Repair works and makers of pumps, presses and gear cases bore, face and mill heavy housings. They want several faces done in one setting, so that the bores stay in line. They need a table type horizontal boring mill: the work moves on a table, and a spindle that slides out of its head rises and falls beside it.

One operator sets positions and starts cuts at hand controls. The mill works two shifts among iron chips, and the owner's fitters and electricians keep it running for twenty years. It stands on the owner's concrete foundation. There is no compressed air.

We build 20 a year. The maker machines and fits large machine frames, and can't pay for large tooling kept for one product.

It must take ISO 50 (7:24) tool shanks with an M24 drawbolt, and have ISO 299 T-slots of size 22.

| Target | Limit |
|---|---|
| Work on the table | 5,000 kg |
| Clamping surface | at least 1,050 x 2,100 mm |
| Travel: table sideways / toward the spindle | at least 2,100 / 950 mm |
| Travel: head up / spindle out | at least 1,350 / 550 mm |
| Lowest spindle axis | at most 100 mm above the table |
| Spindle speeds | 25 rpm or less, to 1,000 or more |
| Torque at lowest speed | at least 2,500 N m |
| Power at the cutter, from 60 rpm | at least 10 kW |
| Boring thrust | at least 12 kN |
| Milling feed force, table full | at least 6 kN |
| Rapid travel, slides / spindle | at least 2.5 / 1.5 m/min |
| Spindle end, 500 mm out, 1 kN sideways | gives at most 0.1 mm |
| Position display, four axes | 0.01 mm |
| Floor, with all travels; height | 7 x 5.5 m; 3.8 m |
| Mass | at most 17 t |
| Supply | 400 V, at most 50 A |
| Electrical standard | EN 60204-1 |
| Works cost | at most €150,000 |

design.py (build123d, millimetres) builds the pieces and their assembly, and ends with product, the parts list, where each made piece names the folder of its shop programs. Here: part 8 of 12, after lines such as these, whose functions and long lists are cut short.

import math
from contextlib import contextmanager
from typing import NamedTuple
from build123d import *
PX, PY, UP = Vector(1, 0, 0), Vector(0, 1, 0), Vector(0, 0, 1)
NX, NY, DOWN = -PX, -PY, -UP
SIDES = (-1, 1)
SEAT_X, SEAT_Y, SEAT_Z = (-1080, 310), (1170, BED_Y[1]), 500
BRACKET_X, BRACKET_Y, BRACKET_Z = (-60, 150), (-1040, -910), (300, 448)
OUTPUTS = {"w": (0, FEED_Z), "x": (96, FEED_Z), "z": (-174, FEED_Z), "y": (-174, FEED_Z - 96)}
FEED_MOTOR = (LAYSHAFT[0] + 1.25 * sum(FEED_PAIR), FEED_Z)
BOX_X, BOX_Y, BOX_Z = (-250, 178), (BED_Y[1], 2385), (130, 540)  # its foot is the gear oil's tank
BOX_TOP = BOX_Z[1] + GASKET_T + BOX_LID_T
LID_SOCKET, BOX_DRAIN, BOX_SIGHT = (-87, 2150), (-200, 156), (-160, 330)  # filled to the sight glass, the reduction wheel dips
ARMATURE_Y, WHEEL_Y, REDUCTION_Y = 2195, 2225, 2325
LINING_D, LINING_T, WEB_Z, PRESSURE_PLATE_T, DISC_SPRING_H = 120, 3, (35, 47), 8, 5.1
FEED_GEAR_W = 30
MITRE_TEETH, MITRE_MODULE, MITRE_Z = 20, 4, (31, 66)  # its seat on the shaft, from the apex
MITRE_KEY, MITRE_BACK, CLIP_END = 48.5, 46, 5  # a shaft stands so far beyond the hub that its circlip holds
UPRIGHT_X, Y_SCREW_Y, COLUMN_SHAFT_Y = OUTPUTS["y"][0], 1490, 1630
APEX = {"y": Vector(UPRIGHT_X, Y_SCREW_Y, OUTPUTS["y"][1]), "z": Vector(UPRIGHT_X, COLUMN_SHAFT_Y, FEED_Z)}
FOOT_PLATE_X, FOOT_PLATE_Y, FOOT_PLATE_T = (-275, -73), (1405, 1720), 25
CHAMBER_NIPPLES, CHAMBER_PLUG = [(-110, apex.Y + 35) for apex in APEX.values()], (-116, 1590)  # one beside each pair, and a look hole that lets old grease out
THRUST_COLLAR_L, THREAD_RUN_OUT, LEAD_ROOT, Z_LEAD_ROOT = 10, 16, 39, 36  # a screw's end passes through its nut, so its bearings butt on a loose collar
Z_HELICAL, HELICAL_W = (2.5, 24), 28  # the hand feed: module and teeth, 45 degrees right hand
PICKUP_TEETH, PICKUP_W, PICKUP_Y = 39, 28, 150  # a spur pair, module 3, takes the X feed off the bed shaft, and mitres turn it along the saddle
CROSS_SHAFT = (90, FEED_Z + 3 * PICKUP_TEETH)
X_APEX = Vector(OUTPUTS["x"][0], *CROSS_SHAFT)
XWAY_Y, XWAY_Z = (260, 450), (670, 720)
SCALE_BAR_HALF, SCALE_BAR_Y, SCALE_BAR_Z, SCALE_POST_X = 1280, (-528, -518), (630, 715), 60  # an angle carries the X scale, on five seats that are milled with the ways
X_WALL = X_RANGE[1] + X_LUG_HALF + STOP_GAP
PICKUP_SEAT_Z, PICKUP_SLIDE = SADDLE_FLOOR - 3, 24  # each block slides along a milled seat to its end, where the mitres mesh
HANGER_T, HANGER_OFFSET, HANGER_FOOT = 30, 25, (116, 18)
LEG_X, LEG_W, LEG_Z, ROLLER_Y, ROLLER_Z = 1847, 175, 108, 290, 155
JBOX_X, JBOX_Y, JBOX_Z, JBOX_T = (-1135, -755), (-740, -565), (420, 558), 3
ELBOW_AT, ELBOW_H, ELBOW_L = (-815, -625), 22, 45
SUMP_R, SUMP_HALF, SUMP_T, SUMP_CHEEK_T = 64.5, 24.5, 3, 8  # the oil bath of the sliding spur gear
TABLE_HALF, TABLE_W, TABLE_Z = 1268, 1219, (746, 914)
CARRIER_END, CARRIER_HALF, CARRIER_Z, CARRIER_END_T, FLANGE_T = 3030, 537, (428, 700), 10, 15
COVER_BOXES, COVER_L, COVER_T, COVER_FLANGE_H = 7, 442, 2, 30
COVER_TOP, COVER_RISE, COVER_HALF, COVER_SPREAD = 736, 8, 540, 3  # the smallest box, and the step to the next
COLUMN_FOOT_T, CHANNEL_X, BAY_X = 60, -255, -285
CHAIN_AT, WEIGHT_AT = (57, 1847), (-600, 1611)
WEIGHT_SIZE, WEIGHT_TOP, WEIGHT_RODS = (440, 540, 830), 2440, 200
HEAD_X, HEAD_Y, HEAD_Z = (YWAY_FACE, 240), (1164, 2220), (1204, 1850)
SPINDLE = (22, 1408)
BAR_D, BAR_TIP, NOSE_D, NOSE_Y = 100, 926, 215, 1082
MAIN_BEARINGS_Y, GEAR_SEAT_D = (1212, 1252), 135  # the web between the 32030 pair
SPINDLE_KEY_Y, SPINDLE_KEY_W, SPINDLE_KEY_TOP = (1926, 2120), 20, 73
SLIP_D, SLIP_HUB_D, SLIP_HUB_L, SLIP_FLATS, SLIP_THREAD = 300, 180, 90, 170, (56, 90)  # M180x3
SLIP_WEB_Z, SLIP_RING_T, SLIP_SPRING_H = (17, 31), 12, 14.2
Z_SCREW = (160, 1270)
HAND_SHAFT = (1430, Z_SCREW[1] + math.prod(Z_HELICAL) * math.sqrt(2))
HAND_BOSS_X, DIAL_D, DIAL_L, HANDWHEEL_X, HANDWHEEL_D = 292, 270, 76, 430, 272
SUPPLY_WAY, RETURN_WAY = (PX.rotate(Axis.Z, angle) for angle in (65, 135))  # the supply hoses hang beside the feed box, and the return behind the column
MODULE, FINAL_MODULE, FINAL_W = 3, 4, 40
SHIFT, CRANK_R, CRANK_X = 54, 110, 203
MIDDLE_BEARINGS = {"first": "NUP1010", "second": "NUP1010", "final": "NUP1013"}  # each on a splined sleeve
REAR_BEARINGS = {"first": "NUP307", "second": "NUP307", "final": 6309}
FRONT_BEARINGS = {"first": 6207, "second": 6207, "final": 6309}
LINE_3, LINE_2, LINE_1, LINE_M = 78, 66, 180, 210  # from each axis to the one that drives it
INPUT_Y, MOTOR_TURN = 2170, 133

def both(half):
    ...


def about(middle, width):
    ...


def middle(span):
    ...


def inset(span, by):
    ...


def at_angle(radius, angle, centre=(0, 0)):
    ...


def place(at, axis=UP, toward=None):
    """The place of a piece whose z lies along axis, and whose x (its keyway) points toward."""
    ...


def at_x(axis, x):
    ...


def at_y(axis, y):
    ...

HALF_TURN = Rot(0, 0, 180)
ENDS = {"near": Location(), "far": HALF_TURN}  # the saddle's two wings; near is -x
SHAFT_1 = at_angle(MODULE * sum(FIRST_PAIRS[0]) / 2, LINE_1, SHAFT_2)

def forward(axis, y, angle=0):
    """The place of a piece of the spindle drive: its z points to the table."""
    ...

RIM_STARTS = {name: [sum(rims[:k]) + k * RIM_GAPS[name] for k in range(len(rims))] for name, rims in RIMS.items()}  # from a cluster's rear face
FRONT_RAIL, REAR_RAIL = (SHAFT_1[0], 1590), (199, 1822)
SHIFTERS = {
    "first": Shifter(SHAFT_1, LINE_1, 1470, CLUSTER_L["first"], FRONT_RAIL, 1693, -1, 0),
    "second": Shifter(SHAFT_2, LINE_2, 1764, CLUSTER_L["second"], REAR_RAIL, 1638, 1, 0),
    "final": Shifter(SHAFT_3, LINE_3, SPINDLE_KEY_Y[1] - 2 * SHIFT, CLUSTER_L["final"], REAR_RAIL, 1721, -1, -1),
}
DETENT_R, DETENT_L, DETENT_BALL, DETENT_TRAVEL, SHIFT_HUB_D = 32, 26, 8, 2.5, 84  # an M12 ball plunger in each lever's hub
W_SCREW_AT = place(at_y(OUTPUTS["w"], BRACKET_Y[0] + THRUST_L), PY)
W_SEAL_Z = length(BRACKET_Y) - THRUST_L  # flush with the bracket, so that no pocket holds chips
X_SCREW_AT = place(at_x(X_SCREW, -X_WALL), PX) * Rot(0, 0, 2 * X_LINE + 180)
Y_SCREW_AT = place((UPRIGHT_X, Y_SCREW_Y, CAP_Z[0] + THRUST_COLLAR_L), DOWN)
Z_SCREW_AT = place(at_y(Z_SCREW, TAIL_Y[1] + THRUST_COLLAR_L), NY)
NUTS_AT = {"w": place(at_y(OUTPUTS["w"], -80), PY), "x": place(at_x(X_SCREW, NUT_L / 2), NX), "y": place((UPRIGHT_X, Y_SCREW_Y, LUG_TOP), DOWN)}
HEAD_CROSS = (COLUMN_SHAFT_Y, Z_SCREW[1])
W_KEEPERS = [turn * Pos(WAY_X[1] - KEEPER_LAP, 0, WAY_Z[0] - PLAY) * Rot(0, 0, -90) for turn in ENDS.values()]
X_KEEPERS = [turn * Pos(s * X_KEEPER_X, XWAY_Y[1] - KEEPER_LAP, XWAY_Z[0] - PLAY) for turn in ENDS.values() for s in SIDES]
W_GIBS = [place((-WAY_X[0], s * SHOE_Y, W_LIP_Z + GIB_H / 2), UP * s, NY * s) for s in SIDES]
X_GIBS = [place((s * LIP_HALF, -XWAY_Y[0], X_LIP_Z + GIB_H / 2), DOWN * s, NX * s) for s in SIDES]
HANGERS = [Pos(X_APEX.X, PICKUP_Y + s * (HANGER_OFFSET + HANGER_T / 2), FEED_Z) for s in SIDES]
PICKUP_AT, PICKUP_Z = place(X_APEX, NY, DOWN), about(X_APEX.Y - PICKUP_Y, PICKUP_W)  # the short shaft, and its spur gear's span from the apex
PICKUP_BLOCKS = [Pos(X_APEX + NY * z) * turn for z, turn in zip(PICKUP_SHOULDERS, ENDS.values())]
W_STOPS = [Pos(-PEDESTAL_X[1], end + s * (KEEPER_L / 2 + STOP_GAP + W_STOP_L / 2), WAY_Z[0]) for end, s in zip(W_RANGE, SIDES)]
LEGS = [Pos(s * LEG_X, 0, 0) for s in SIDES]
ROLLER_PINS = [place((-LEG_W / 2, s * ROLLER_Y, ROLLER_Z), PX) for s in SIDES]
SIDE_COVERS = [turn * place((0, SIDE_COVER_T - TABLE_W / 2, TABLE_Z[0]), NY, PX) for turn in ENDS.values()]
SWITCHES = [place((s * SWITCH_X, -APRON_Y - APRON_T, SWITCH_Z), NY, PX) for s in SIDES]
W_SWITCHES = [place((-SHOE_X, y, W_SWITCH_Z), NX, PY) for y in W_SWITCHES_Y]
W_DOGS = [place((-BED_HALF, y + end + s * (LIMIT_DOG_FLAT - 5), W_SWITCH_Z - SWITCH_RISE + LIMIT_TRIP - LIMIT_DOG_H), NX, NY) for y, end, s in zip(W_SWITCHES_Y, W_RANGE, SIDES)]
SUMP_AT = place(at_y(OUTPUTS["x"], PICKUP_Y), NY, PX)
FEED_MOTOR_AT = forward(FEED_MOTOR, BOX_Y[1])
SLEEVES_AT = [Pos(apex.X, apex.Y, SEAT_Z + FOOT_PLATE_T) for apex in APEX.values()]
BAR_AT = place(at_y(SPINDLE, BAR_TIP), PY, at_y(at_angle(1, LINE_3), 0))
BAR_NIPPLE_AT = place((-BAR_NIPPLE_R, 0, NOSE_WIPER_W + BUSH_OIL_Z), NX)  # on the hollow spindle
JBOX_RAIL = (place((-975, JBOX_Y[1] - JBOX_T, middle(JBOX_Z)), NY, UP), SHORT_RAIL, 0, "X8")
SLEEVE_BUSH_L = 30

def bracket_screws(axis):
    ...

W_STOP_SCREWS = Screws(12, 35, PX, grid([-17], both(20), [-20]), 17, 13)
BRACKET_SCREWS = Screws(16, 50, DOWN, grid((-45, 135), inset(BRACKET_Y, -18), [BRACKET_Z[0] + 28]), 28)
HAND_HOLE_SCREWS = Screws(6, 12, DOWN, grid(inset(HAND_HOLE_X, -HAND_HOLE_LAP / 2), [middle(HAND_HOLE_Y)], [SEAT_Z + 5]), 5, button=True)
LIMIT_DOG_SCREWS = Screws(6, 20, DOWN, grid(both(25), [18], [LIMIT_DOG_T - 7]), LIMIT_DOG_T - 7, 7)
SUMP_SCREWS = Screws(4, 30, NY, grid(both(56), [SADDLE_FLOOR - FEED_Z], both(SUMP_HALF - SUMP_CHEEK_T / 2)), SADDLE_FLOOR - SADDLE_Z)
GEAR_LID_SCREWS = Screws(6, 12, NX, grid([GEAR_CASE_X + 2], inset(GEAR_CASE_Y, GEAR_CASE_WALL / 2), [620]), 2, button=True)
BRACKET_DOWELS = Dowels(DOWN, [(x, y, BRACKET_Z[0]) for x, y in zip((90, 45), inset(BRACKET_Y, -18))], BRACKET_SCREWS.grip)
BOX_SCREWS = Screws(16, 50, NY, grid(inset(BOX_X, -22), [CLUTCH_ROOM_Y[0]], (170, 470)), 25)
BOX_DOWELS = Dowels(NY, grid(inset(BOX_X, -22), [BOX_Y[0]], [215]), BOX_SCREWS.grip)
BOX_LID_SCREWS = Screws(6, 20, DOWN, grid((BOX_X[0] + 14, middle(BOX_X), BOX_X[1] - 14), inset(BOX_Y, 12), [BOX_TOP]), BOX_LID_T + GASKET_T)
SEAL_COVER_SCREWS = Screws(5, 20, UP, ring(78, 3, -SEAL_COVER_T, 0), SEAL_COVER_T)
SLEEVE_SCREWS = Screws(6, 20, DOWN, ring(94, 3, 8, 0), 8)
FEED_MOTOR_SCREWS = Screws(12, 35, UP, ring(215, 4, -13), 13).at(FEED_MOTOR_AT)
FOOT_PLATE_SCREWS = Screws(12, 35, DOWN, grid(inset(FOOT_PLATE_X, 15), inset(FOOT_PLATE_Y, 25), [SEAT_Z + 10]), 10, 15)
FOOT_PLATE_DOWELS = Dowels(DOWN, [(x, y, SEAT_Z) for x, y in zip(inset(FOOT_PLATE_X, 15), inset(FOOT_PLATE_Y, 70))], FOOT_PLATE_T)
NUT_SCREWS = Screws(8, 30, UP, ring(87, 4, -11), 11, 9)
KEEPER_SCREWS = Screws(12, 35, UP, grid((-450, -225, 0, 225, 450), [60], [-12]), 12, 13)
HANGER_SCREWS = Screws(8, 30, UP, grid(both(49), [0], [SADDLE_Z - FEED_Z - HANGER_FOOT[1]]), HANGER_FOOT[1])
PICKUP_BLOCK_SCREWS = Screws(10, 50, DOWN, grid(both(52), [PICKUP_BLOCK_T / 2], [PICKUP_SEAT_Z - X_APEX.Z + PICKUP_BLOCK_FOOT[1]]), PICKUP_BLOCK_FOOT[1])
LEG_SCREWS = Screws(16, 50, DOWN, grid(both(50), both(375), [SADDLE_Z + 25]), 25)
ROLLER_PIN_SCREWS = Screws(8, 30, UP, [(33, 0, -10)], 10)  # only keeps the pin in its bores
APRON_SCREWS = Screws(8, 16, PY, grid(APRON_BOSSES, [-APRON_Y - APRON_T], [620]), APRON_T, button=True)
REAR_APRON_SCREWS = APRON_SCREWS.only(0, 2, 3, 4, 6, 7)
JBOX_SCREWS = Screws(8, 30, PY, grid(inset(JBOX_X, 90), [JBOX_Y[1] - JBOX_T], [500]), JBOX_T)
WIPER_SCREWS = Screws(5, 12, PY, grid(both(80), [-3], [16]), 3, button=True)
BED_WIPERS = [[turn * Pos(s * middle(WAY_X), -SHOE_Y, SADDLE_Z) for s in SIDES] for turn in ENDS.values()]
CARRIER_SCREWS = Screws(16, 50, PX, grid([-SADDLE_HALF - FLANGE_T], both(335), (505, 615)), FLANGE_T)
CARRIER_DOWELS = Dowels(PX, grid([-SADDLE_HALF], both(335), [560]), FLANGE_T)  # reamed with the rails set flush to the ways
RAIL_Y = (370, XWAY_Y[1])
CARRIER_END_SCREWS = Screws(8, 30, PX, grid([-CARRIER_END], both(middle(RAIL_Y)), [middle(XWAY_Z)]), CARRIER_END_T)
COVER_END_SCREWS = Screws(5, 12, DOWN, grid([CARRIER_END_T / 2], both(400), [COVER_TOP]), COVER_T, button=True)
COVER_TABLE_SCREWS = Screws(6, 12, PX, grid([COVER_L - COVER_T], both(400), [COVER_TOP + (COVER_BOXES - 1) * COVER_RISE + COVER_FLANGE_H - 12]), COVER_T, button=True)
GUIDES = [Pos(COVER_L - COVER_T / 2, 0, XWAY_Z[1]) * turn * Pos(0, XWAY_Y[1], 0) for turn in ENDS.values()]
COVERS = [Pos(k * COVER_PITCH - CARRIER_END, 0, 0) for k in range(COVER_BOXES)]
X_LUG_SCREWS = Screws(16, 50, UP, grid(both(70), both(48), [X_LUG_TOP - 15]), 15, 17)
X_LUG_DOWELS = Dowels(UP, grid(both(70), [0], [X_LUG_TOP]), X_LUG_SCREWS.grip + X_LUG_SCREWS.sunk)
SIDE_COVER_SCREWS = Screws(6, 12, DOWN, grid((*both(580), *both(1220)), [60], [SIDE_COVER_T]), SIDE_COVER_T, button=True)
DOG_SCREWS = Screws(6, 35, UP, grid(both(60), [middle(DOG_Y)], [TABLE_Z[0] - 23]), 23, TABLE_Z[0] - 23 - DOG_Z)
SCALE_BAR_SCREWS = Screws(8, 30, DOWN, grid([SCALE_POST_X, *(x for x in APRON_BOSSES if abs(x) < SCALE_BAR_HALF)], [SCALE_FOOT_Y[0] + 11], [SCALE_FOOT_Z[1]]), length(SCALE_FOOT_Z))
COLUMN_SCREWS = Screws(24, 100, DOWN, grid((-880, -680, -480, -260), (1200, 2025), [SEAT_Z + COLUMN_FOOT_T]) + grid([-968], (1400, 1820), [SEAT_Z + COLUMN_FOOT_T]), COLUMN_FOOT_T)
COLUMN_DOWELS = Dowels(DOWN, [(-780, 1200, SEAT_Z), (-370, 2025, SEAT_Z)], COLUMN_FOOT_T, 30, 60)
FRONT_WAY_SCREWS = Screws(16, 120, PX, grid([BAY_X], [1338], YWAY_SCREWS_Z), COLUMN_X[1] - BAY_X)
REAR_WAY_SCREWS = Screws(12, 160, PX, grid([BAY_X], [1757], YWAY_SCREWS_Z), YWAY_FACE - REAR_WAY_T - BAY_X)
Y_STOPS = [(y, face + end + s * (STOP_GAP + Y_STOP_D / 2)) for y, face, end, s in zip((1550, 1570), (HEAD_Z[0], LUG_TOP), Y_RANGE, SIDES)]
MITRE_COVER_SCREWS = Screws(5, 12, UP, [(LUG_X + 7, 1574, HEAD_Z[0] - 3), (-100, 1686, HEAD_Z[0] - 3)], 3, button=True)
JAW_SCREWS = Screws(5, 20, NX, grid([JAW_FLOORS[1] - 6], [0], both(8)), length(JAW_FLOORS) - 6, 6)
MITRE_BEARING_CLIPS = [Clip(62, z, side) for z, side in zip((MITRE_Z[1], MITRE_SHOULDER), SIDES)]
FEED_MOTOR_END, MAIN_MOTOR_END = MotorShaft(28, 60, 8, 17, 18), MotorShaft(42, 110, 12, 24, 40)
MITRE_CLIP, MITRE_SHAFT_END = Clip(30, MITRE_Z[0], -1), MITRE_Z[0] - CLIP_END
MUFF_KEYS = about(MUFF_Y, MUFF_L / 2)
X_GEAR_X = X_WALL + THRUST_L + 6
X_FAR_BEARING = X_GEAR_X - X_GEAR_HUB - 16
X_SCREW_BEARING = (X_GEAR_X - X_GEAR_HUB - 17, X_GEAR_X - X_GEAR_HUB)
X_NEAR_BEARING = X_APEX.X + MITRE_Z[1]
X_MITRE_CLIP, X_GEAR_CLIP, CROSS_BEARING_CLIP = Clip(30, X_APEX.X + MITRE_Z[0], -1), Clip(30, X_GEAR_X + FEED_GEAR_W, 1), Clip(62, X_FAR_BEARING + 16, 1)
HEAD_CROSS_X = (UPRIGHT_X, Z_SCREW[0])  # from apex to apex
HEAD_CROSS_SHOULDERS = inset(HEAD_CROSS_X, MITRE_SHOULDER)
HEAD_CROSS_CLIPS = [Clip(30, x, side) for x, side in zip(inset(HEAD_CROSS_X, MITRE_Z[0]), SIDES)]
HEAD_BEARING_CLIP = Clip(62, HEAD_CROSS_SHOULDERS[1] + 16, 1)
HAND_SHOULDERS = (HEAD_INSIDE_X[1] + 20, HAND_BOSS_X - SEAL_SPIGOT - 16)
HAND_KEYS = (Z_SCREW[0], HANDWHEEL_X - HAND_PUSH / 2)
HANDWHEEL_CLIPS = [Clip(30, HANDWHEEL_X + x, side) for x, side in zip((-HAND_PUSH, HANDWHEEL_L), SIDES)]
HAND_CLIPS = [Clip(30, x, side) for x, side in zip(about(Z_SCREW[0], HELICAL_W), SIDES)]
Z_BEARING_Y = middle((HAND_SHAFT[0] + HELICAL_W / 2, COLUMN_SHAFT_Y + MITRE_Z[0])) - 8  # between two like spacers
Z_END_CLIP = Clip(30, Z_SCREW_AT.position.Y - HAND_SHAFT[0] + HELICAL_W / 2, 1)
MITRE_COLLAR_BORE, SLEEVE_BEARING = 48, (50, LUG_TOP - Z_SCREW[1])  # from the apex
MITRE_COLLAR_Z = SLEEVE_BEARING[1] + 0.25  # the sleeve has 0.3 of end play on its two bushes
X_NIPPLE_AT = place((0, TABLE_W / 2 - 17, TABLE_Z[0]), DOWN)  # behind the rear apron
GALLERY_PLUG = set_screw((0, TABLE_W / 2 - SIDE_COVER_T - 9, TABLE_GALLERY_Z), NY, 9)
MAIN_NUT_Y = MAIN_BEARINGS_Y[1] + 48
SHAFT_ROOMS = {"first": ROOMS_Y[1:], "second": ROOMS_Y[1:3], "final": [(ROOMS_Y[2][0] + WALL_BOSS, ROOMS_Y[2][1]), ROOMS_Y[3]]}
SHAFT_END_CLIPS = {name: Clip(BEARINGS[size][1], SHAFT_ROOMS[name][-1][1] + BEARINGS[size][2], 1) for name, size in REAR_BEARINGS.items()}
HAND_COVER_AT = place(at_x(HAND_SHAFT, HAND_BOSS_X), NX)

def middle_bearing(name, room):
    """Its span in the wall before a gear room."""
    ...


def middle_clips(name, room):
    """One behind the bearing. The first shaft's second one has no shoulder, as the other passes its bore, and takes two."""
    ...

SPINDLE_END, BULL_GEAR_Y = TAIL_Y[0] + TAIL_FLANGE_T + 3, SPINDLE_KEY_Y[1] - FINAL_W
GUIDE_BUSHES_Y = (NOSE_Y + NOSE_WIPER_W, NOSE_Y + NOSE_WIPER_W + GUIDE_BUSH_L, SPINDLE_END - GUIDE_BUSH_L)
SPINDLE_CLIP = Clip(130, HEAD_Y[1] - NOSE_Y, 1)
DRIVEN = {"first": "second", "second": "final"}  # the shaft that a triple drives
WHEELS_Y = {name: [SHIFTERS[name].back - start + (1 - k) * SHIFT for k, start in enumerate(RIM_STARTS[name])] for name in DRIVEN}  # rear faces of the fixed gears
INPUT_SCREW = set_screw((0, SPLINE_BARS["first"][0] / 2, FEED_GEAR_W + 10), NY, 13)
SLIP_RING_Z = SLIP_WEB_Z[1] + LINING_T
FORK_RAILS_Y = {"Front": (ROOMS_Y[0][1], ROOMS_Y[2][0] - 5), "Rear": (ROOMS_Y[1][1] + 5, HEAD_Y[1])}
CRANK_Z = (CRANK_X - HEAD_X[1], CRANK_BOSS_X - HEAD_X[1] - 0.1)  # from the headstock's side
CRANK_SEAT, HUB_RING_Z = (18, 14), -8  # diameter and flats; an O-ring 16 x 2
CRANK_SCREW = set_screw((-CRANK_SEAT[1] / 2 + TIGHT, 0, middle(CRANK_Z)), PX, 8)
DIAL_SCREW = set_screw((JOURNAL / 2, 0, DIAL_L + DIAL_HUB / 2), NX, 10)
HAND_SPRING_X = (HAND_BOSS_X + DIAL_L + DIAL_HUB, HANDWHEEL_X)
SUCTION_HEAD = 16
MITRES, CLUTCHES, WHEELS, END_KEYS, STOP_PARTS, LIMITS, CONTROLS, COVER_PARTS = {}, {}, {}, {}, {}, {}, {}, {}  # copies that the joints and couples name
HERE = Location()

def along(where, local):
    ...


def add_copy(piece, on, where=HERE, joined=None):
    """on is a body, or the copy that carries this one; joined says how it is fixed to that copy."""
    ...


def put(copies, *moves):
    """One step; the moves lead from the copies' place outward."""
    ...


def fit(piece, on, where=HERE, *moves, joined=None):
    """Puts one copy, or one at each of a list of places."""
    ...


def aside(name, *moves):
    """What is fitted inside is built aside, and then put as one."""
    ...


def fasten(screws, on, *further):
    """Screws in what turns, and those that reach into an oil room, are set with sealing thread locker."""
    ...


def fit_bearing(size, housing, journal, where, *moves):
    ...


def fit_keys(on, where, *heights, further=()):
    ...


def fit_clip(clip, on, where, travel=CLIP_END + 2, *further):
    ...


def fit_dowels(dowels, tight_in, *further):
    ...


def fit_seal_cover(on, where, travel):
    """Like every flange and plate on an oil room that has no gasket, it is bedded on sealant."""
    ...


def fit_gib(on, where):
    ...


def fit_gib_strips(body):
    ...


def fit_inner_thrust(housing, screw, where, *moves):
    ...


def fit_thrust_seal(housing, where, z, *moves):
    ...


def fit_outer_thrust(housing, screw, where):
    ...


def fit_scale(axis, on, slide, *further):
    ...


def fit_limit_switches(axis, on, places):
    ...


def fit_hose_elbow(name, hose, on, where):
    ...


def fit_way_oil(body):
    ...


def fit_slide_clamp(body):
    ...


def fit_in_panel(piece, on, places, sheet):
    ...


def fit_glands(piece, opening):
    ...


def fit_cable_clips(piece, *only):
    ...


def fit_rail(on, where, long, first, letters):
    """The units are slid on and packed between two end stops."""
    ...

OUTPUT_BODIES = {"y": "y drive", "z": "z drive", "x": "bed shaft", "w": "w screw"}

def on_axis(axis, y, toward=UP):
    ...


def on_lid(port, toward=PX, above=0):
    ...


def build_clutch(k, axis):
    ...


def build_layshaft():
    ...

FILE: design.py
def build_feed_box():
    with aside("feed box", PY * 200):
        fit("Feed box", "frame")
        for k, axis in enumerate(OUTPUT_BODIES, 1):
            build_clutch(k, axis)
        build_layshaft()
        with aside("feed motor", PY * 100):
            pinion_at = forward(FEED_MOTOR, REDUCTION_Y + FEED_GEAR_W)
            put([add_copy("Feed motor case", "frame", FEED_MOTOR_AT), add_copy("Feed motor shaft", "feed motor", FEED_MOTOR_AT)])
            fasten(FEED_MOTOR_END.screw.at(pinion_at), fit("Feed motor pinion", "feed motor", pinion_at, NY * 60))
        fasten(FEED_MOTOR_SCREWS, "frame")
        fit("Pipe plug", "frame", on_axis(BOX_DRAIN, BOX_Y[1]), PY * 20)
        fit("Sight glass", "frame", on_axis(BOX_SIGHT, BOX_Y[1]), PY * 20)
        fit("Feed box gasket", "frame", HERE, UP * 50)
        with aside("feed box lid", UP * 50):
            fit("Feed box lid", "frame")
            fit("Clutch socket", "frame", Pos(*LID_SOCKET, BOX_TOP), UP * 20)
        fasten(BOX_LID_SCREWS, "frame")
        fit("Suction pipe", "frame", on_lid("suction"), UP * 400)
        fit_hose_elbow("tank outlet", 8, "frame", on_lid("suction", PX.rotate(Axis.Z, 30), SUCTION_HEAD))
        fit_hose_elbow("tank inlet", 25, "frame", on_lid("return", RETURN_WAY))
        fit("Filler breather", "frame", on_lid("filler"), UP * 20)
    fasten(BOX_SCREWS, "frame")
    fit_dowels(BOX_DOWELS, "Bed-1")


def build_table_feed():
    saddle, cross, where = "Saddle-1", "Saddle cross shaft-1", place(at_x(CROSS_SHAFT, 0), PX)
    MITRES["cross shaft"] = fit("Mitre gear", cross, place(X_APEX, PX), NX * 50, UP * 300, joined="press")
    with aside("cross shaft", PX * 2300):
        fit("Saddle cross shaft", "cross shaft", where)
        fit_bearing(6206, saddle, cross, where * Pos(0, 0, X_FAR_BEARING), PX * 100)
        fit_bearing(6206, saddle, cross, where * Pos(0, 0, X_NEAR_BEARING), NX * 100)
        fit_keys(cross, where, X_APEX.X + MITRE_KEY, X_GEAR_X + FEED_GEAR_W / 2)
    fit_clip(CROSS_BEARING_CLIP, saddle, where, 55, UP * 300)
    fit("Table feed gear", cross, where * Pos(0, 0, X_GEAR_X), PX * 50, UP * 300, joined="press")
    fit_clip(X_GEAR_CLIP, cross, where, 10, UP * 300)
    fit_clip(X_MITRE_CLIP, cross, where, 20, UP * 300)
    with aside("pickup shaft", NX * (PICKUP_SLIDE - 2), UP * 300):
        pickup = fit("Pickup shaft", "pickup shaft", PICKUP_AT)
        fit_keys(pickup, PICKUP_AT, middle(PICKUP_Z), MITRE_KEY)
        fit("Pickup gear", pickup, PICKUP_AT * Pos(0, 0, PICKUP_Z[0]), PY * 70, joined="press")
        MITRES["pickup"] = fit("Mitre gear", pickup, PICKUP_AT, NY * 70, joined="press")
        for k, support in enumerate(PICKUP_BLOCKS, 1):
            with aside(f"pickup block {k}", along(support, PY * 30)):  # the press bears on the inner ring, through the block's open back
                fit_bearing(6206, fit("Pickup block", "saddle", support), pickup, support * place((0, 0, 0), PY), along(support, NY * 30))
    fasten(PICKUP_BLOCK_SCREWS.at(*PICKUP_BLOCKS), "saddle")


def build_saddle():
    fit_scale("w", "frame", "saddle", UP * 250)
    with aside("saddle", UP * 500):
        fit("Saddle", "saddle")
        fit_gib_strips("saddle")
        fit("Feed nut", "saddle", NUTS_AT["w"], NY * 120)
        fasten(NUT_SCREWS.at(NUTS_AT["w"]), "saddle")
        build_table_feed()
        with aside("sliding spur", DOWN * 150):
            fit("Sliding spur gear", "sliding spur", place(at_y(OUTPUTS["x"], PICKUP_Y), NY))
            for k, (where, side) in enumerate(zip(HANGERS, SIDES), 1):
                fit("Sleeve bush", f"Gear hanger-{k}", where * place(NY * (HANGER_T / 2), PY), PY * (50 * side), joined="press")
                fit("Gear hanger", "saddle", where, PY * (50 * side))
        fasten(HANGER_SCREWS.at(*HANGERS), "saddle")
        with aside("sump", DOWN * 200):
            wrap = fit("Sump wrap", "saddle", SUMP_AT)
            fit("Sump cheek", wrap, [SUMP_AT * Pos(0, 0, z) for z in both(SUMP_HALF - SUMP_CHEEK_T / 2)], UP * 150, joined="weld")
        fasten(SUMP_SCREWS.at(SUMP_AT), "saddle")
        fit_way_oil("saddle")
        fit_cable_clips("Saddle")
        for end, where in zip(ENDS, LEGS):
            with aside(f"{end} leg", DOWN * 100):
                fit("Saddle leg", "saddle", where)
                for k, pin in enumerate(ROLLER_PINS, 1):
                    roller = where * pin * Pos(0, 0, LEG_W / 2)
                    put([add_copy("Track roller hub", "saddle", roller), add_copy("Track roller tyre", f"{end} roller {k}", roller)], DOWN * 120)
                    fit("Roller pin", "saddle", where * pin, NX * 200)
                    fasten(ROLLER_PIN_SCREWS.at(where * pin), "saddle")
        for k, side in enumerate(SIDES):
            fasten(LEG_SCREWS.only(k, k + 2).at(*LEGS), "saddle", PY * (250 * side))
    for where in W_KEEPERS:
        fit("Keeper plate", "saddle", where, along(where, PY * 150))
        fasten(KEEPER_SCREWS.at(where), "saddle", along(where, PY * 150))
    for where in W_GIBS:
        fit_gib("saddle", where)
    fit_slide_clamp("saddle")
    fit_limit_switches("w", "saddle", W_SWITCHES)
    fit("Saddle stop", "frame", W_STOPS, NX * 150)
    fasten(W_STOP_SCREWS.at(*W_STOPS), "frame")
    fit("Limit dog", "frame", W_DOGS, NX * 100)
    fasten(LIMIT_DOG_SCREWS.at(*W_DOGS), "frame")
    for wipers in BED_WIPERS:
        fit("Bed wiper", "saddle", wipers, along(wipers[0], NY * 60))
        fasten(WIPER_SCREWS.at(*wipers), "saddle")
    fasten(bracket_screws("w"), "saddle", PX * 150)

    bracket, bed_shaft = "Screw bracket-1", place(at_y(OUTPUTS["x"], BRACKET_Y[1]), PY)
    for piece, body, where in (("W screw", "w screw", W_SCREW_AT), ("Bed feed shaft", "bed shaft", bed_shaft)):
        with aside(body, NY * 3500):
            END_KEYS[body] = fit_keys(fit(piece, body, where), where, MUFF_KEYS[0] - where.position.Y)
    fit_thrust_seal(bracket, W_SCREW_AT, W_SEAL_Z, NY * 600)
    fit_inner_thrust(bracket, "W screw-1", W_SCREW_AT, NY * 500)
    fit_bearing(6206, bracket, "Bed feed shaft-1", bed_shaft * Pos(0, 0, -16), NY * 550)
    fit("Screw bracket", "frame", HERE, NY * 200, UP * 200)
    fasten(BRACKET_SCREWS, "frame")
    fit_dowels(BRACKET_DOWELS, "Bed-1")
    fit_outer_thrust(bracket, "W screw-1", W_SCREW_AT)
    fit("Hand hole cover", "frame", HERE, UP * 50)
    fasten(HAND_HOLE_SCREWS, "frame")


def build_table():
    saddle, screw = "Saddle-1", "X screw-1"
    fit_inner_thrust(saddle, screw, X_SCREW_AT, PX * 40, UP * 150)
    fit("Thrust collar", screw, X_SCREW_AT, PX * 20, UP * 150, joined="press")
    fit_thrust_seal(saddle, X_SCREW_AT, THRUST_COLLAR_L, PX * 20, UP * 150)
    fit("Scale bar", "saddle", HERE, UP * 100)
    fasten(SCALE_BAR_SCREWS, "saddle")
    with aside("table", UP * 300):
        fit("Table", "table")
        fit_gib_strips("table")
        fit("Table nut bracket", "table", HERE, DOWN * 100)
        fasten(X_LUG_SCREWS, "table")
        fit_dowels(X_LUG_DOWELS, "Table-1")
        fit("Grease nipple", "table", X_NIPPLE_AT, DOWN * 20)
        fasten(GALLERY_PLUG, "table")
        fit_cable_clips("Table", "table 1", "table 2")
        fit("Feed nut", "table", NUTS_AT["x"], PX * 150)
        fasten(NUT_SCREWS.at(NUTS_AT["x"]), "table")
        for cover in SIDE_COVERS:
            fit("Table side cover", "table", cover, along(cover, UP * 50))
            fasten(SIDE_COVER_SCREWS.at(cover), "table")
    for keeper in X_KEEPERS:
        past_bar = [PX * math.copysign(SCALE_BAR_HALF, keeper.position.X)] * (keeper.position.Y < 0)
        fit("Keeper plate", "table", keeper, *past_bar, along(keeper, PY * 200))
        fasten(KEEPER_SCREWS.at(keeper), "table", DOWN * 20, along(keeper, PY * 200))
    for gib in X_GIBS:
        fit_gib("table", gib)
    from_middle = X_SCREW_AT * Pos(0, 0, X_WALL)
    fit("X screw", "x screw", X_SCREW_AT, PX * 3800)
    fit_outer_thrust(saddle, screw, X_SCREW_AT)
    fit_bearing(6207, saddle, screw, from_middle * Pos(0, 0, X_SCREW_BEARING[0]), PX * 100)
    fit_keys(screw, from_middle, X_GEAR_X + FEED_GEAR_W / 2)
    fit("Table feed gear", screw, from_middle * Pos(0, 0, X_GEAR_X), PX * 100, joined="press")
    fit_clip(X_GEAR_CLIP, screw, from_middle)
    fit("Gear case lid", "saddle", HERE, UP * 300)
    fasten(GEAR_LID_SCREWS, "saddle")


def fit_cover_box(end, k, where):
    top, parts = COVER_TOP + k * COVER_RISE, COVER_PARTS.setdefault((end, k), {})
    with aside(f"{end} box {k + 1}", UP * 200):
        box = parts["box"] = fit(f"Cover box {k + 1}", cover_body(end, k), where)
        if k:
            parts["wiper"] = fit("Cover wiper", box, where * Pos(0, 0, top - COVER_T), DOWN * 150, joined="glue")
        if k < COVER_BOXES - 1:
            for guide in GUIDES:
                parts["guide"] = fit("Cover guide", box, where * guide, along(where * guide, NY * 40), joined="press")


def build_covers():
    fit_scale("x", "saddle", "table", NY * 100)
    fasten(bracket_screws("x"), "table", NY * 150)
    for end, turn in ENDS.items():
        out = along(turn, NX)
        with aside(f"{end} carrier", out * 100):
            trough = fit("Carrier trough", "saddle", turn)
            flange = fit("Carrier flange", trough, turn, out * -50, joined="weld")
            fit("Carrier rail", flange, [turn * Pos(CARRIER_END_T - CARRIER_END, y, middle(XWAY_Z)) for y in both(middle(RAIL_Y))], UP * 100, joined="weld")
        fasten(CARRIER_SCREWS.at(turn), "saddle")
        fit_dowels(CARRIER_DOWELS.at(turn), "Saddle-1")
        with aside(f"{end} cover", out * (CARRIER_END - TABLE_HALF + 20)):  # each box is laid over the last, and the set is slid onto the rails
            for k in range(COVER_BOXES):
                fit_cover_box(end, k, turn * COVERS[k])
        fasten(COVER_TABLE_SCREWS.at(turn * COVERS[-1]), "table")
        fit("Carrier end", "saddle", turn, out * 50)
        fasten(CARRIER_END_SCREWS.at(turn), "saddle")
        fasten(COVER_END_SCREWS.at(turn * COVERS[0]), "saddle")
    with aside("front apron", NY * 150):
        apron_copy = fit("Front apron", "saddle")
        fit("Cable ledge", apron_copy, HERE, NY * 50, joined="weld")
        fit_limit_switches("x", "saddle", SWITCHES)
    fasten(APRON_SCREWS, "saddle", UP * 10, NY * 150)
    fit("Trip dog", "table", HERE, NY * 50)
    fasten(DOG_SCREWS, "table", NY * 50)
    fit_cable_clips("Table", "table 3")
    fit("Rear apron", "saddle", HALF_TURN, PY * 100)
    fasten(REAR_APRON_SCREWS.at(HALF_TURN), "saddle")
    fit_slide_clamp("table")
    with aside("junction box", NY * 200):
        box = fit("Junction box", "saddle")
        fit("Junction box floor", box, HERE, DOWN * 30, joined="weld")
        fit("Junction box roof", box, HERE, UP * 30, joined="weld")
        fit_in_panel("Cable elbow", "saddle", [Pos(*ELBOW_AT, JBOX_Z[1])], JBOX_T)
        fit_glands("Junction box", NY * 200)
        fit_glands("Junction box floor", NY * 200)
        fit_rail("saddle", *JBOX_RAIL)
    fasten(JBOX_SCREWS, "saddle")


def cover_body(end, k):
    return "saddle" if k == 0 else "table" if k == COVER_BOXES - 1 else f"{end} cover {k + 1}"


def build_column():
    with aside("upright shafts", UP * 250):
        fit("Foot plate", "frame")
        for sleeve_at, (axis, piece, body, where) in zip(SLEEVES_AT, (("y", "Y screw", "y screw", Y_SCREW_AT), ("z", "Column feed shaft", "column shaft", Pos(APEX["z"])))):
            sleeve = fit(f"{axis.upper()} bearing sleeve", "frame", sleeve_at, UP * 200)
            fasten(SLEEVE_SCREWS.at(sleeve_at), "frame")
            upright, apex = fit(piece, body, where, UP * 350), Pos(APEX[axis])
            fit_bearing(6206, sleeve, upright, apex * Pos(0, 0, MITRE_Z[1]), DOWN * 160)
            if axis == "z":
                fit_clip(MITRE_BEARING_CLIPS[0], sleeve, apex, 50)
            fit_keys(upright, apex, MITRE_KEY)
            MITRES[body] = fit("Mitre gear", upright, apex, DOWN * 160, joined="press")
            fit_clip(MITRE_CLIP, upright, apex)
    fasten(FOOT_PLATE_SCREWS, "frame")
    fit_dowels(FOOT_PLATE_DOWELS, "Bed-1")
    fit("Grease nipple", "frame", [Pos(*at, SEAT_Z + FOOT_PLATE_T) for at in CHAMBER_NIPPLES], UP * 20)
    fit("Drain plug", "frame", Pos(*CHAMBER_PLUG, SEAT_Z + FOOT_PLATE_T), UP * 20)
    with aside("column", UP * 2700):
        fit("Column", "frame")
        fit("Column front way", "frame", HERE, PX * 100)
        fasten(FRONT_WAY_SCREWS, "frame", NX * 150, UP * 2400)
        fit("Column rear way", "frame", HERE, PX * 100)
        fasten(REAR_WAY_SCREWS, "frame", NX * 150, UP * 2400)
        STOP_PARTS["y low"] = fit("Dowel 30x60", "Column-1", place(at_x(Y_STOPS[0], BAY_X), PX), PX * 200, joined="press")
    fasten(COLUMN_SCREWS, "frame")
    fit_dowels(COLUMN_DOWELS, "Bed-1")
    fit("Weight guide rod", "Bed-1", [Pos(WEIGHT_AT[0], y, SEAT_Z) for y in about(WEIGHT_AT[1], 2 * WEIGHT_RODS)], UP * 2600, joined="press")
    fit("Counterweight", "weight", Pos(*WEIGHT_AT, WEIGHT_TOP), UP * 1400)
    fit("Chain anchor", "weight", Pos(*WEIGHT_AT, WEIGHT_TOP), UP * 700)


HEAD, LIFT = "Headstock-1", UP * 700  # gears are let down into the open headstock
SLIDING_APEX, SCREW_APEX = at_x(HEAD_CROSS, UPRIGHT_X), at_x(HEAD_CROSS, Z_SCREW[0])

def build_spindle_feed():
    cross, screw, hand = "Head cross shaft-1", "Z screw-1", "Handwheel shaft-1"
    across, hand_axis = place(at_x(HEAD_CROSS, 0), PX), place(at_x(HAND_SHAFT, 0), PX)
    fit("Feed nut", "head", NUTS_AT["y"], LIFT)
    fasten(NUT_SCREWS.at(NUTS_AT["y"]), "head")
    for z in (SLEEVE_BEARING[0], SLEEVE_BEARING[1] - SLEEVE_BUSH_L):
        fit("Sleeve bush", HEAD, Pos(SLIDING_APEX + UP * z), LIFT, joined="press")
    sliding = fit("Sliding mitre", "sliding mitre", Pos(SLIDING_APEX), DOWN * 220)
    fit("Mitre collar", sliding, Pos(SLIDING_APEX + UP * MITRE_COLLAR_Z), LIFT, joined="press")
    MITRES["cross, column end"] = fit("Mitre gear", cross, place(SLIDING_APEX, PX), DOWN * 150, joined="press")
    fit_bearing(6206, HEAD, screw, on_axis(Z_SCREW, Z_BEARING_Y), PY * 700)
    with aside("head cross shaft", PX * 450):
        fit("Head cross shaft", "head cross shaft", across)
        fit_bearing(6206, HEAD, cross, across * Pos(0, 0, HEAD_CROSS_SHOULDERS[0] - 16), NX * 80)
        fit_bearing(6206, HEAD, cross, across * Pos(0, 0, HEAD_CROSS_SHOULDERS[1]), PX * 80)
        fit_keys(cross, across, *inset(HEAD_CROSS_X, MITRE_KEY))
    fit_clip(HEAD_BEARING_CLIP, HEAD, across, 60, LIFT)
    fit("Sealing cap 62", HEAD, place(at_x(HEAD_CROSS, HEAD_X[1]), NX), PX * 60, joined="press")
    MITRES["cross, screw end"] = fit("Mitre gear", cross, place(SCREW_APEX, NX), PX * 42, LIFT, joined="press")
    for clip, way in zip(HEAD_CROSS_CLIPS, (DOWN * 150, LIFT)):
        fit_clip(clip, cross, across, 10, way)
    fit("Mitre spacer", screw, on_axis(Z_SCREW, Z_BEARING_Y + 16), PY * 10, LIFT)
    MITRES["z screw"] = fit("Mitre gear", screw, place(SCREW_APEX, PY), PY * 20, LIFT, joined="press")
    with aside("z screw", PY * 850):
        fit("Z screw", "z screw", Z_SCREW_AT)
        fit("Shaft seal 35", HEAD, forward(Z_SCREW, HEAD_Y[1]), NY * 850, joined="press")
        fit_keys(screw, place(SCREW_APEX, PY), MITRE_KEY)
    helical = on_axis(Z_SCREW, HAND_SHAFT[0])
    fit("Mitre spacer", screw, helical * Pos(0, 0, HELICAL_W / 2), NY * 140, LIFT)
    fit_keys(screw, helical, 0)
    fit("Hand feed gear", screw, helical, NY * 40, LIFT, joined="press")
    fit_clip(Z_END_CLIP, screw, Z_SCREW_AT, 10, LIFT)
    fit("Hand feed gear", hand, hand_axis * Pos(0, 0, Z_SCREW[0]), LIFT, joined="press")
    with aside("handwheel shaft", PX * 200):
        fit("Handwheel shaft", "hand shaft", hand_axis)
        fit_bearing(6206, HEAD, hand, hand_axis * Pos(0, 0, HAND_SHOULDERS[0] - 16), NX * 100)
        fit_bearing(6206, HEAD, hand, hand_axis * Pos(0, 0, HAND_SHOULDERS[1]), PX * 220)
        fit_clip(HAND_CLIPS[1], hand, hand_axis, -40)
        fit_keys(hand, hand_axis, HAND_KEYS[0])
    fit_clip(HAND_CLIPS[0], hand, hand_axis, 10, LIFT)
    fit_seal_cover("head", HAND_COVER_AT, 220)
    fasten(SEAL_COVER_SCREWS.at(HAND_COVER_AT), "head")
    dial_at, wheel_at = (hand_axis * Pos(0, 0, x) for x in (HAND_BOSS_X, HANDWHEEL_X))
    fasten(DIAL_SCREW.at(dial_at), fit("Feed dial", hand, dial_at, PX * 200))
    STOP_PARTS["wheel in"] = fit_clip(HANDWHEEL_CLIPS[0], hand, hand_axis, -90)
    fit_keys(hand, hand_axis, HAND_KEYS[1])
    fit("Return spring", hand, hand_axis * Pos(0, 0, HAND_SPRING_X[0]), PX * 120)
    fit("Handwheel", "handwheel", wheel_at, PX * 60)
    STOP_PARTS["wheel out"] = fit_clip(HANDWHEEL_CLIPS[1], hand, hand_axis)
    fit("Mitre cover", "head", HERE, DOWN * 30)
    fasten(MITRE_COVER_SCREWS, "head")


def on_spindle(y):
    return BAR_AT * Pos(0, 0, y - BAR_TIP)


def build_milling_spindle():
    spindle = "Milling spindle-1"
    fit_bearing(32030, HEAD, spindle, on_spindle(MAIN_BEARINGS_Y[1]), PY * 53, LIFT)
    fit("Lock nut M150", spindle, on_spindle(MAIN_NUT_Y), PY * 10, LIFT)
    with aside("slip clutch", NY * 4, LIFT):
        fit("Bull gear hub", spindle, on_spindle(BULL_GEAR_Y))
        fit("Slip lining", spindle, on_spindle(BULL_GEAR_Y + SLIP_WEB_Z[0] - LINING_T), PY * 100)
        fit("Bull gear", spindle, forward(SPINDLE, SPINDLE_KEY_Y[1], LINE_3), PY * 100)
        spring = SLIP_RING_Z + SLIP_RING_T
        for piece, z in (("Slip lining", SLIP_WEB_Z[1]), ("Pressure ring", SLIP_RING_Z), ("Slip disc spring", spring), ("Lock nut M180", spring + SLIP_SPRING_H)):
            fit(piece, spindle, on_spindle(BULL_GEAR_Y + z), PY * 100)
    fit("Spindle high gear", spindle, forward(SPINDLE, SPINDLE_KEY_Y[0] + FINAL_W, LINE_3), LIFT)
    with aside("milling spindle", NY * 1100):
        fit("Milling spindle", "spindle", on_spindle(NOSE_Y))
        for y, way in zip(GUIDE_BUSHES_Y[::-1], (PY, NY, NY)):
            fit("Guide bush", spindle, on_spindle(y), way * 220, joined="press")
        nipple = on_spindle(NOSE_Y) * BAR_NIPPLE_AT
        fit("Grease nipple", spindle, nipple, along(nipple, UP * 30))
        fit("Nose wiper", spindle, on_spindle(NOSE_Y), NY * 20, joined="press")
        fit_bearing(32030, HEAD, spindle, forward(SPINDLE, MAIN_BEARINGS_Y[0]), PY * 1100)
        for turn in ENDS.values():
            fit("Spindle key", spindle, on_spindle(NOSE_Y) * turn, along(on_spindle(NOSE_Y) * turn, PX * 80))
    fit("Spindle spacer", spindle, on_spindle(BULL_GEAR_Y + SLIP_HUB_L), PY * 150)
    fit_bearing(6026, HEAD, spindle, forward(SPINDLE, HEAD_Y[1]), PY * 80)
    fit_clip(SPINDLE_CLIP, spindle, on_spindle(NOSE_Y), 40)


CLUSTERS = {"first": ("First low pinion", "First high gear", "First middle gear"), "second": ("Second low pinion", "Second high gear", "Second middle gear"),
            "final": ("Final low pinion", "Final high gear")}


def fit_cluster(name, *moves):
    shifter = SHIFTERS[name]
    with aside(f"{name} cluster", *moves, LIFT):
        pinion = fit(CLUSTERS[name][0], f"{name} cluster", forward(shifter.shaft, shifter.back, shifter.line + 180))
        for k, piece in enumerate(CLUSTERS[name][1:], 1):
            fit(piece, pinion, forward(shifter.shaft, shifter.back - RIM_STARTS[name][k], shifter.line + 180), NY * 130, joined="press")
        with aside(f"{name} fork", (NX if name == "first" else PX) * 150):
            fork, jaw_at = fit(f"{name.title()} fork", f"{name} fork", Pos(0, shifter.groove, 0)), Pos(0, shifter.groove, shifter.jaw_z)
            fit("Fork bush", fork, on_axis(shifter.rail, shifter.groove), PY * 40, joined="press")
            fit("Fork jaw", fork, jaw_at, PX * 20)
            fasten(JAW_SCREWS.at(jaw_at), fork)


def fit_wheels(name, *moves):
    """The three fixed gears that a cluster drives, on the next shaft."""
    driven, ways = DRIVEN[name], {"low": [NY * (29 if name == "first" else 40)], "high": moves, "middle": []}
    for step, y in zip(ways, WHEELS_Y[name]):
        where = forward(SHIFTERS[driven].shaft, y, SHIFTERS[driven].line + 180)
        fit(f"{name.title()} {step} wheel", f"{SPLINE_SHAFTS[driven]}-1", where, *ways[step], LIFT)


SPLINE_SHAFTS = {"first": "First shaft", "second": "Second shaft", "final": "Third shaft"}


def fit_spline_shaft(name):
    shifter, rear = SHIFTERS[name], SHAFT_ROOMS[name][-1][1]
    shaft_copy = fit(SPLINE_SHAFTS[name], f"{name} shaft", forward(shifter.shaft, rear, shifter.line + 180), PY * 1000)
    fit_bearing(REAR_BEARINGS[name], HEAD, shaft_copy, place(at_y(shifter.shaft, rear), PY), PY * 420)
    fit_clip(SHAFT_END_CLIPS[name], HEAD, on_axis(shifter.shaft, 0), 400)
    fit(f"Sealing cap {SHAFT_END_CLIPS[name].d}", HEAD, forward(shifter.shaft, HEAD_Y[1] - (1 if name == "final" else 6)), PY * 30, joined="press")


def detent_at(shifter):
    return shifter.lever * Pos(DETENT_R, 0, 0.3) * Rot(180, 0, 0)


def fit_middle_bearing(name, room):
    axis, (*before, behind) = on_axis(SHIFTERS[name].shaft, 0), middle_clips(name, room)
    where, out = forward(SHIFTERS[name].shaft, middle_bearing(name, room)[1], SHIFTERS[name].line + 180), HEAD_Y[1] - room[0] + 50
    for clip in before:
        fit_clip(clip, HEAD, axis, -out)
    if name == "final":
        fit_bearing(MIDDLE_BEARINGS[name], HEAD, "Second low wheel-1", where, PY * out)
    else:
        with aside(f"{name} shaft's bearing at {room[0]}", PY * out):
            fit_bearing(MIDDLE_BEARINGS[name], HEAD, fit("Spline sleeve", f"{SPLINE_SHAFTS[name]}-1", where), where, PY * 30)
    fit_clip(behind, HEAD, axis, out)


def build_shifters():
    for k, (name, shifter) in enumerate(SHIFTERS.items(), 1):
        fit_bearing(FRONT_BEARINGS[name], HEAD, f"{SPLINE_SHAFTS[name]}-1", forward(shifter.shaft, SHAFT_ROOMS[name][0][0]), PY * 1000)
        for room in SHAFT_ROOMS[name][1:]:
            fit_middle_bearing(name, room)
        with aside(f"{name} crank", LIFT):
            crank = fit("Shift crank", f"Shift hub-{k}", shifter.lever)
            fit("Dowel 12x30", crank, shifter.lever * Pos(CRANK_R, 0, CRANK_Z[1] - 30), NX * 40, joined="press")
        fit("Dowel 8x20", HEAD, shifter.rest * Pos(-DETENT_R, 0, -14), PX * 40, joined="press")
        with aside(f"{name} hub", PX * 60):
            hub = fit("Shift hub", f"{name} lever", shifter.lever)
            fit("O-ring 16x2", hub, shifter.lever * Pos(0, 0, HUB_RING_Z), NX * 40)
        fasten(CRANK_SCREW.at(shifter.lever), crank, NX * 60, LIFT)
        put([add_copy("Detent body", hub, detent_at(shifter)), add_copy("Detent ball", f"{name} detent", detent_at(shifter))], PX * 100)
        fit("Lever handle", hub, shifter.lever * place((0, 23, 60), PY), along(shifter.lever, PY * 20), PX * 100)


OUT_OF_MESH = at_y(at_angle(8, 81), 0)


def build_speed_gears():
    fit_wheels("second")
    fit_cluster("first")
    fit_wheels("first", PX * 8)
    fit_cluster("second", OUT_OF_MESH)
    fit_spline_shaft("second")
    fit_cluster("final", OUT_OF_MESH)
    fit_spline_shaft("final")
    input_at = forward(SHAFT_1, INPUT_Y, LINE_1 + 180)
    wheel = fit("Input wheel", "First shaft-1", input_at, LIFT)
    fit_spline_shaft("first")
    fasten(INPUT_SCREW.at(input_at), wheel, LIFT)
    fit("Front fork rail", HEAD, place(at_y(FRONT_RAIL, FORK_RAILS_Y["Front"][0]), PY), NY * 500, joined="press")
    fit("Rear fork rail", HEAD, place(at_y(REAR_RAIL, FORK_RAILS_Y["Rear"][0]), PY), PY * 700, joined="press")
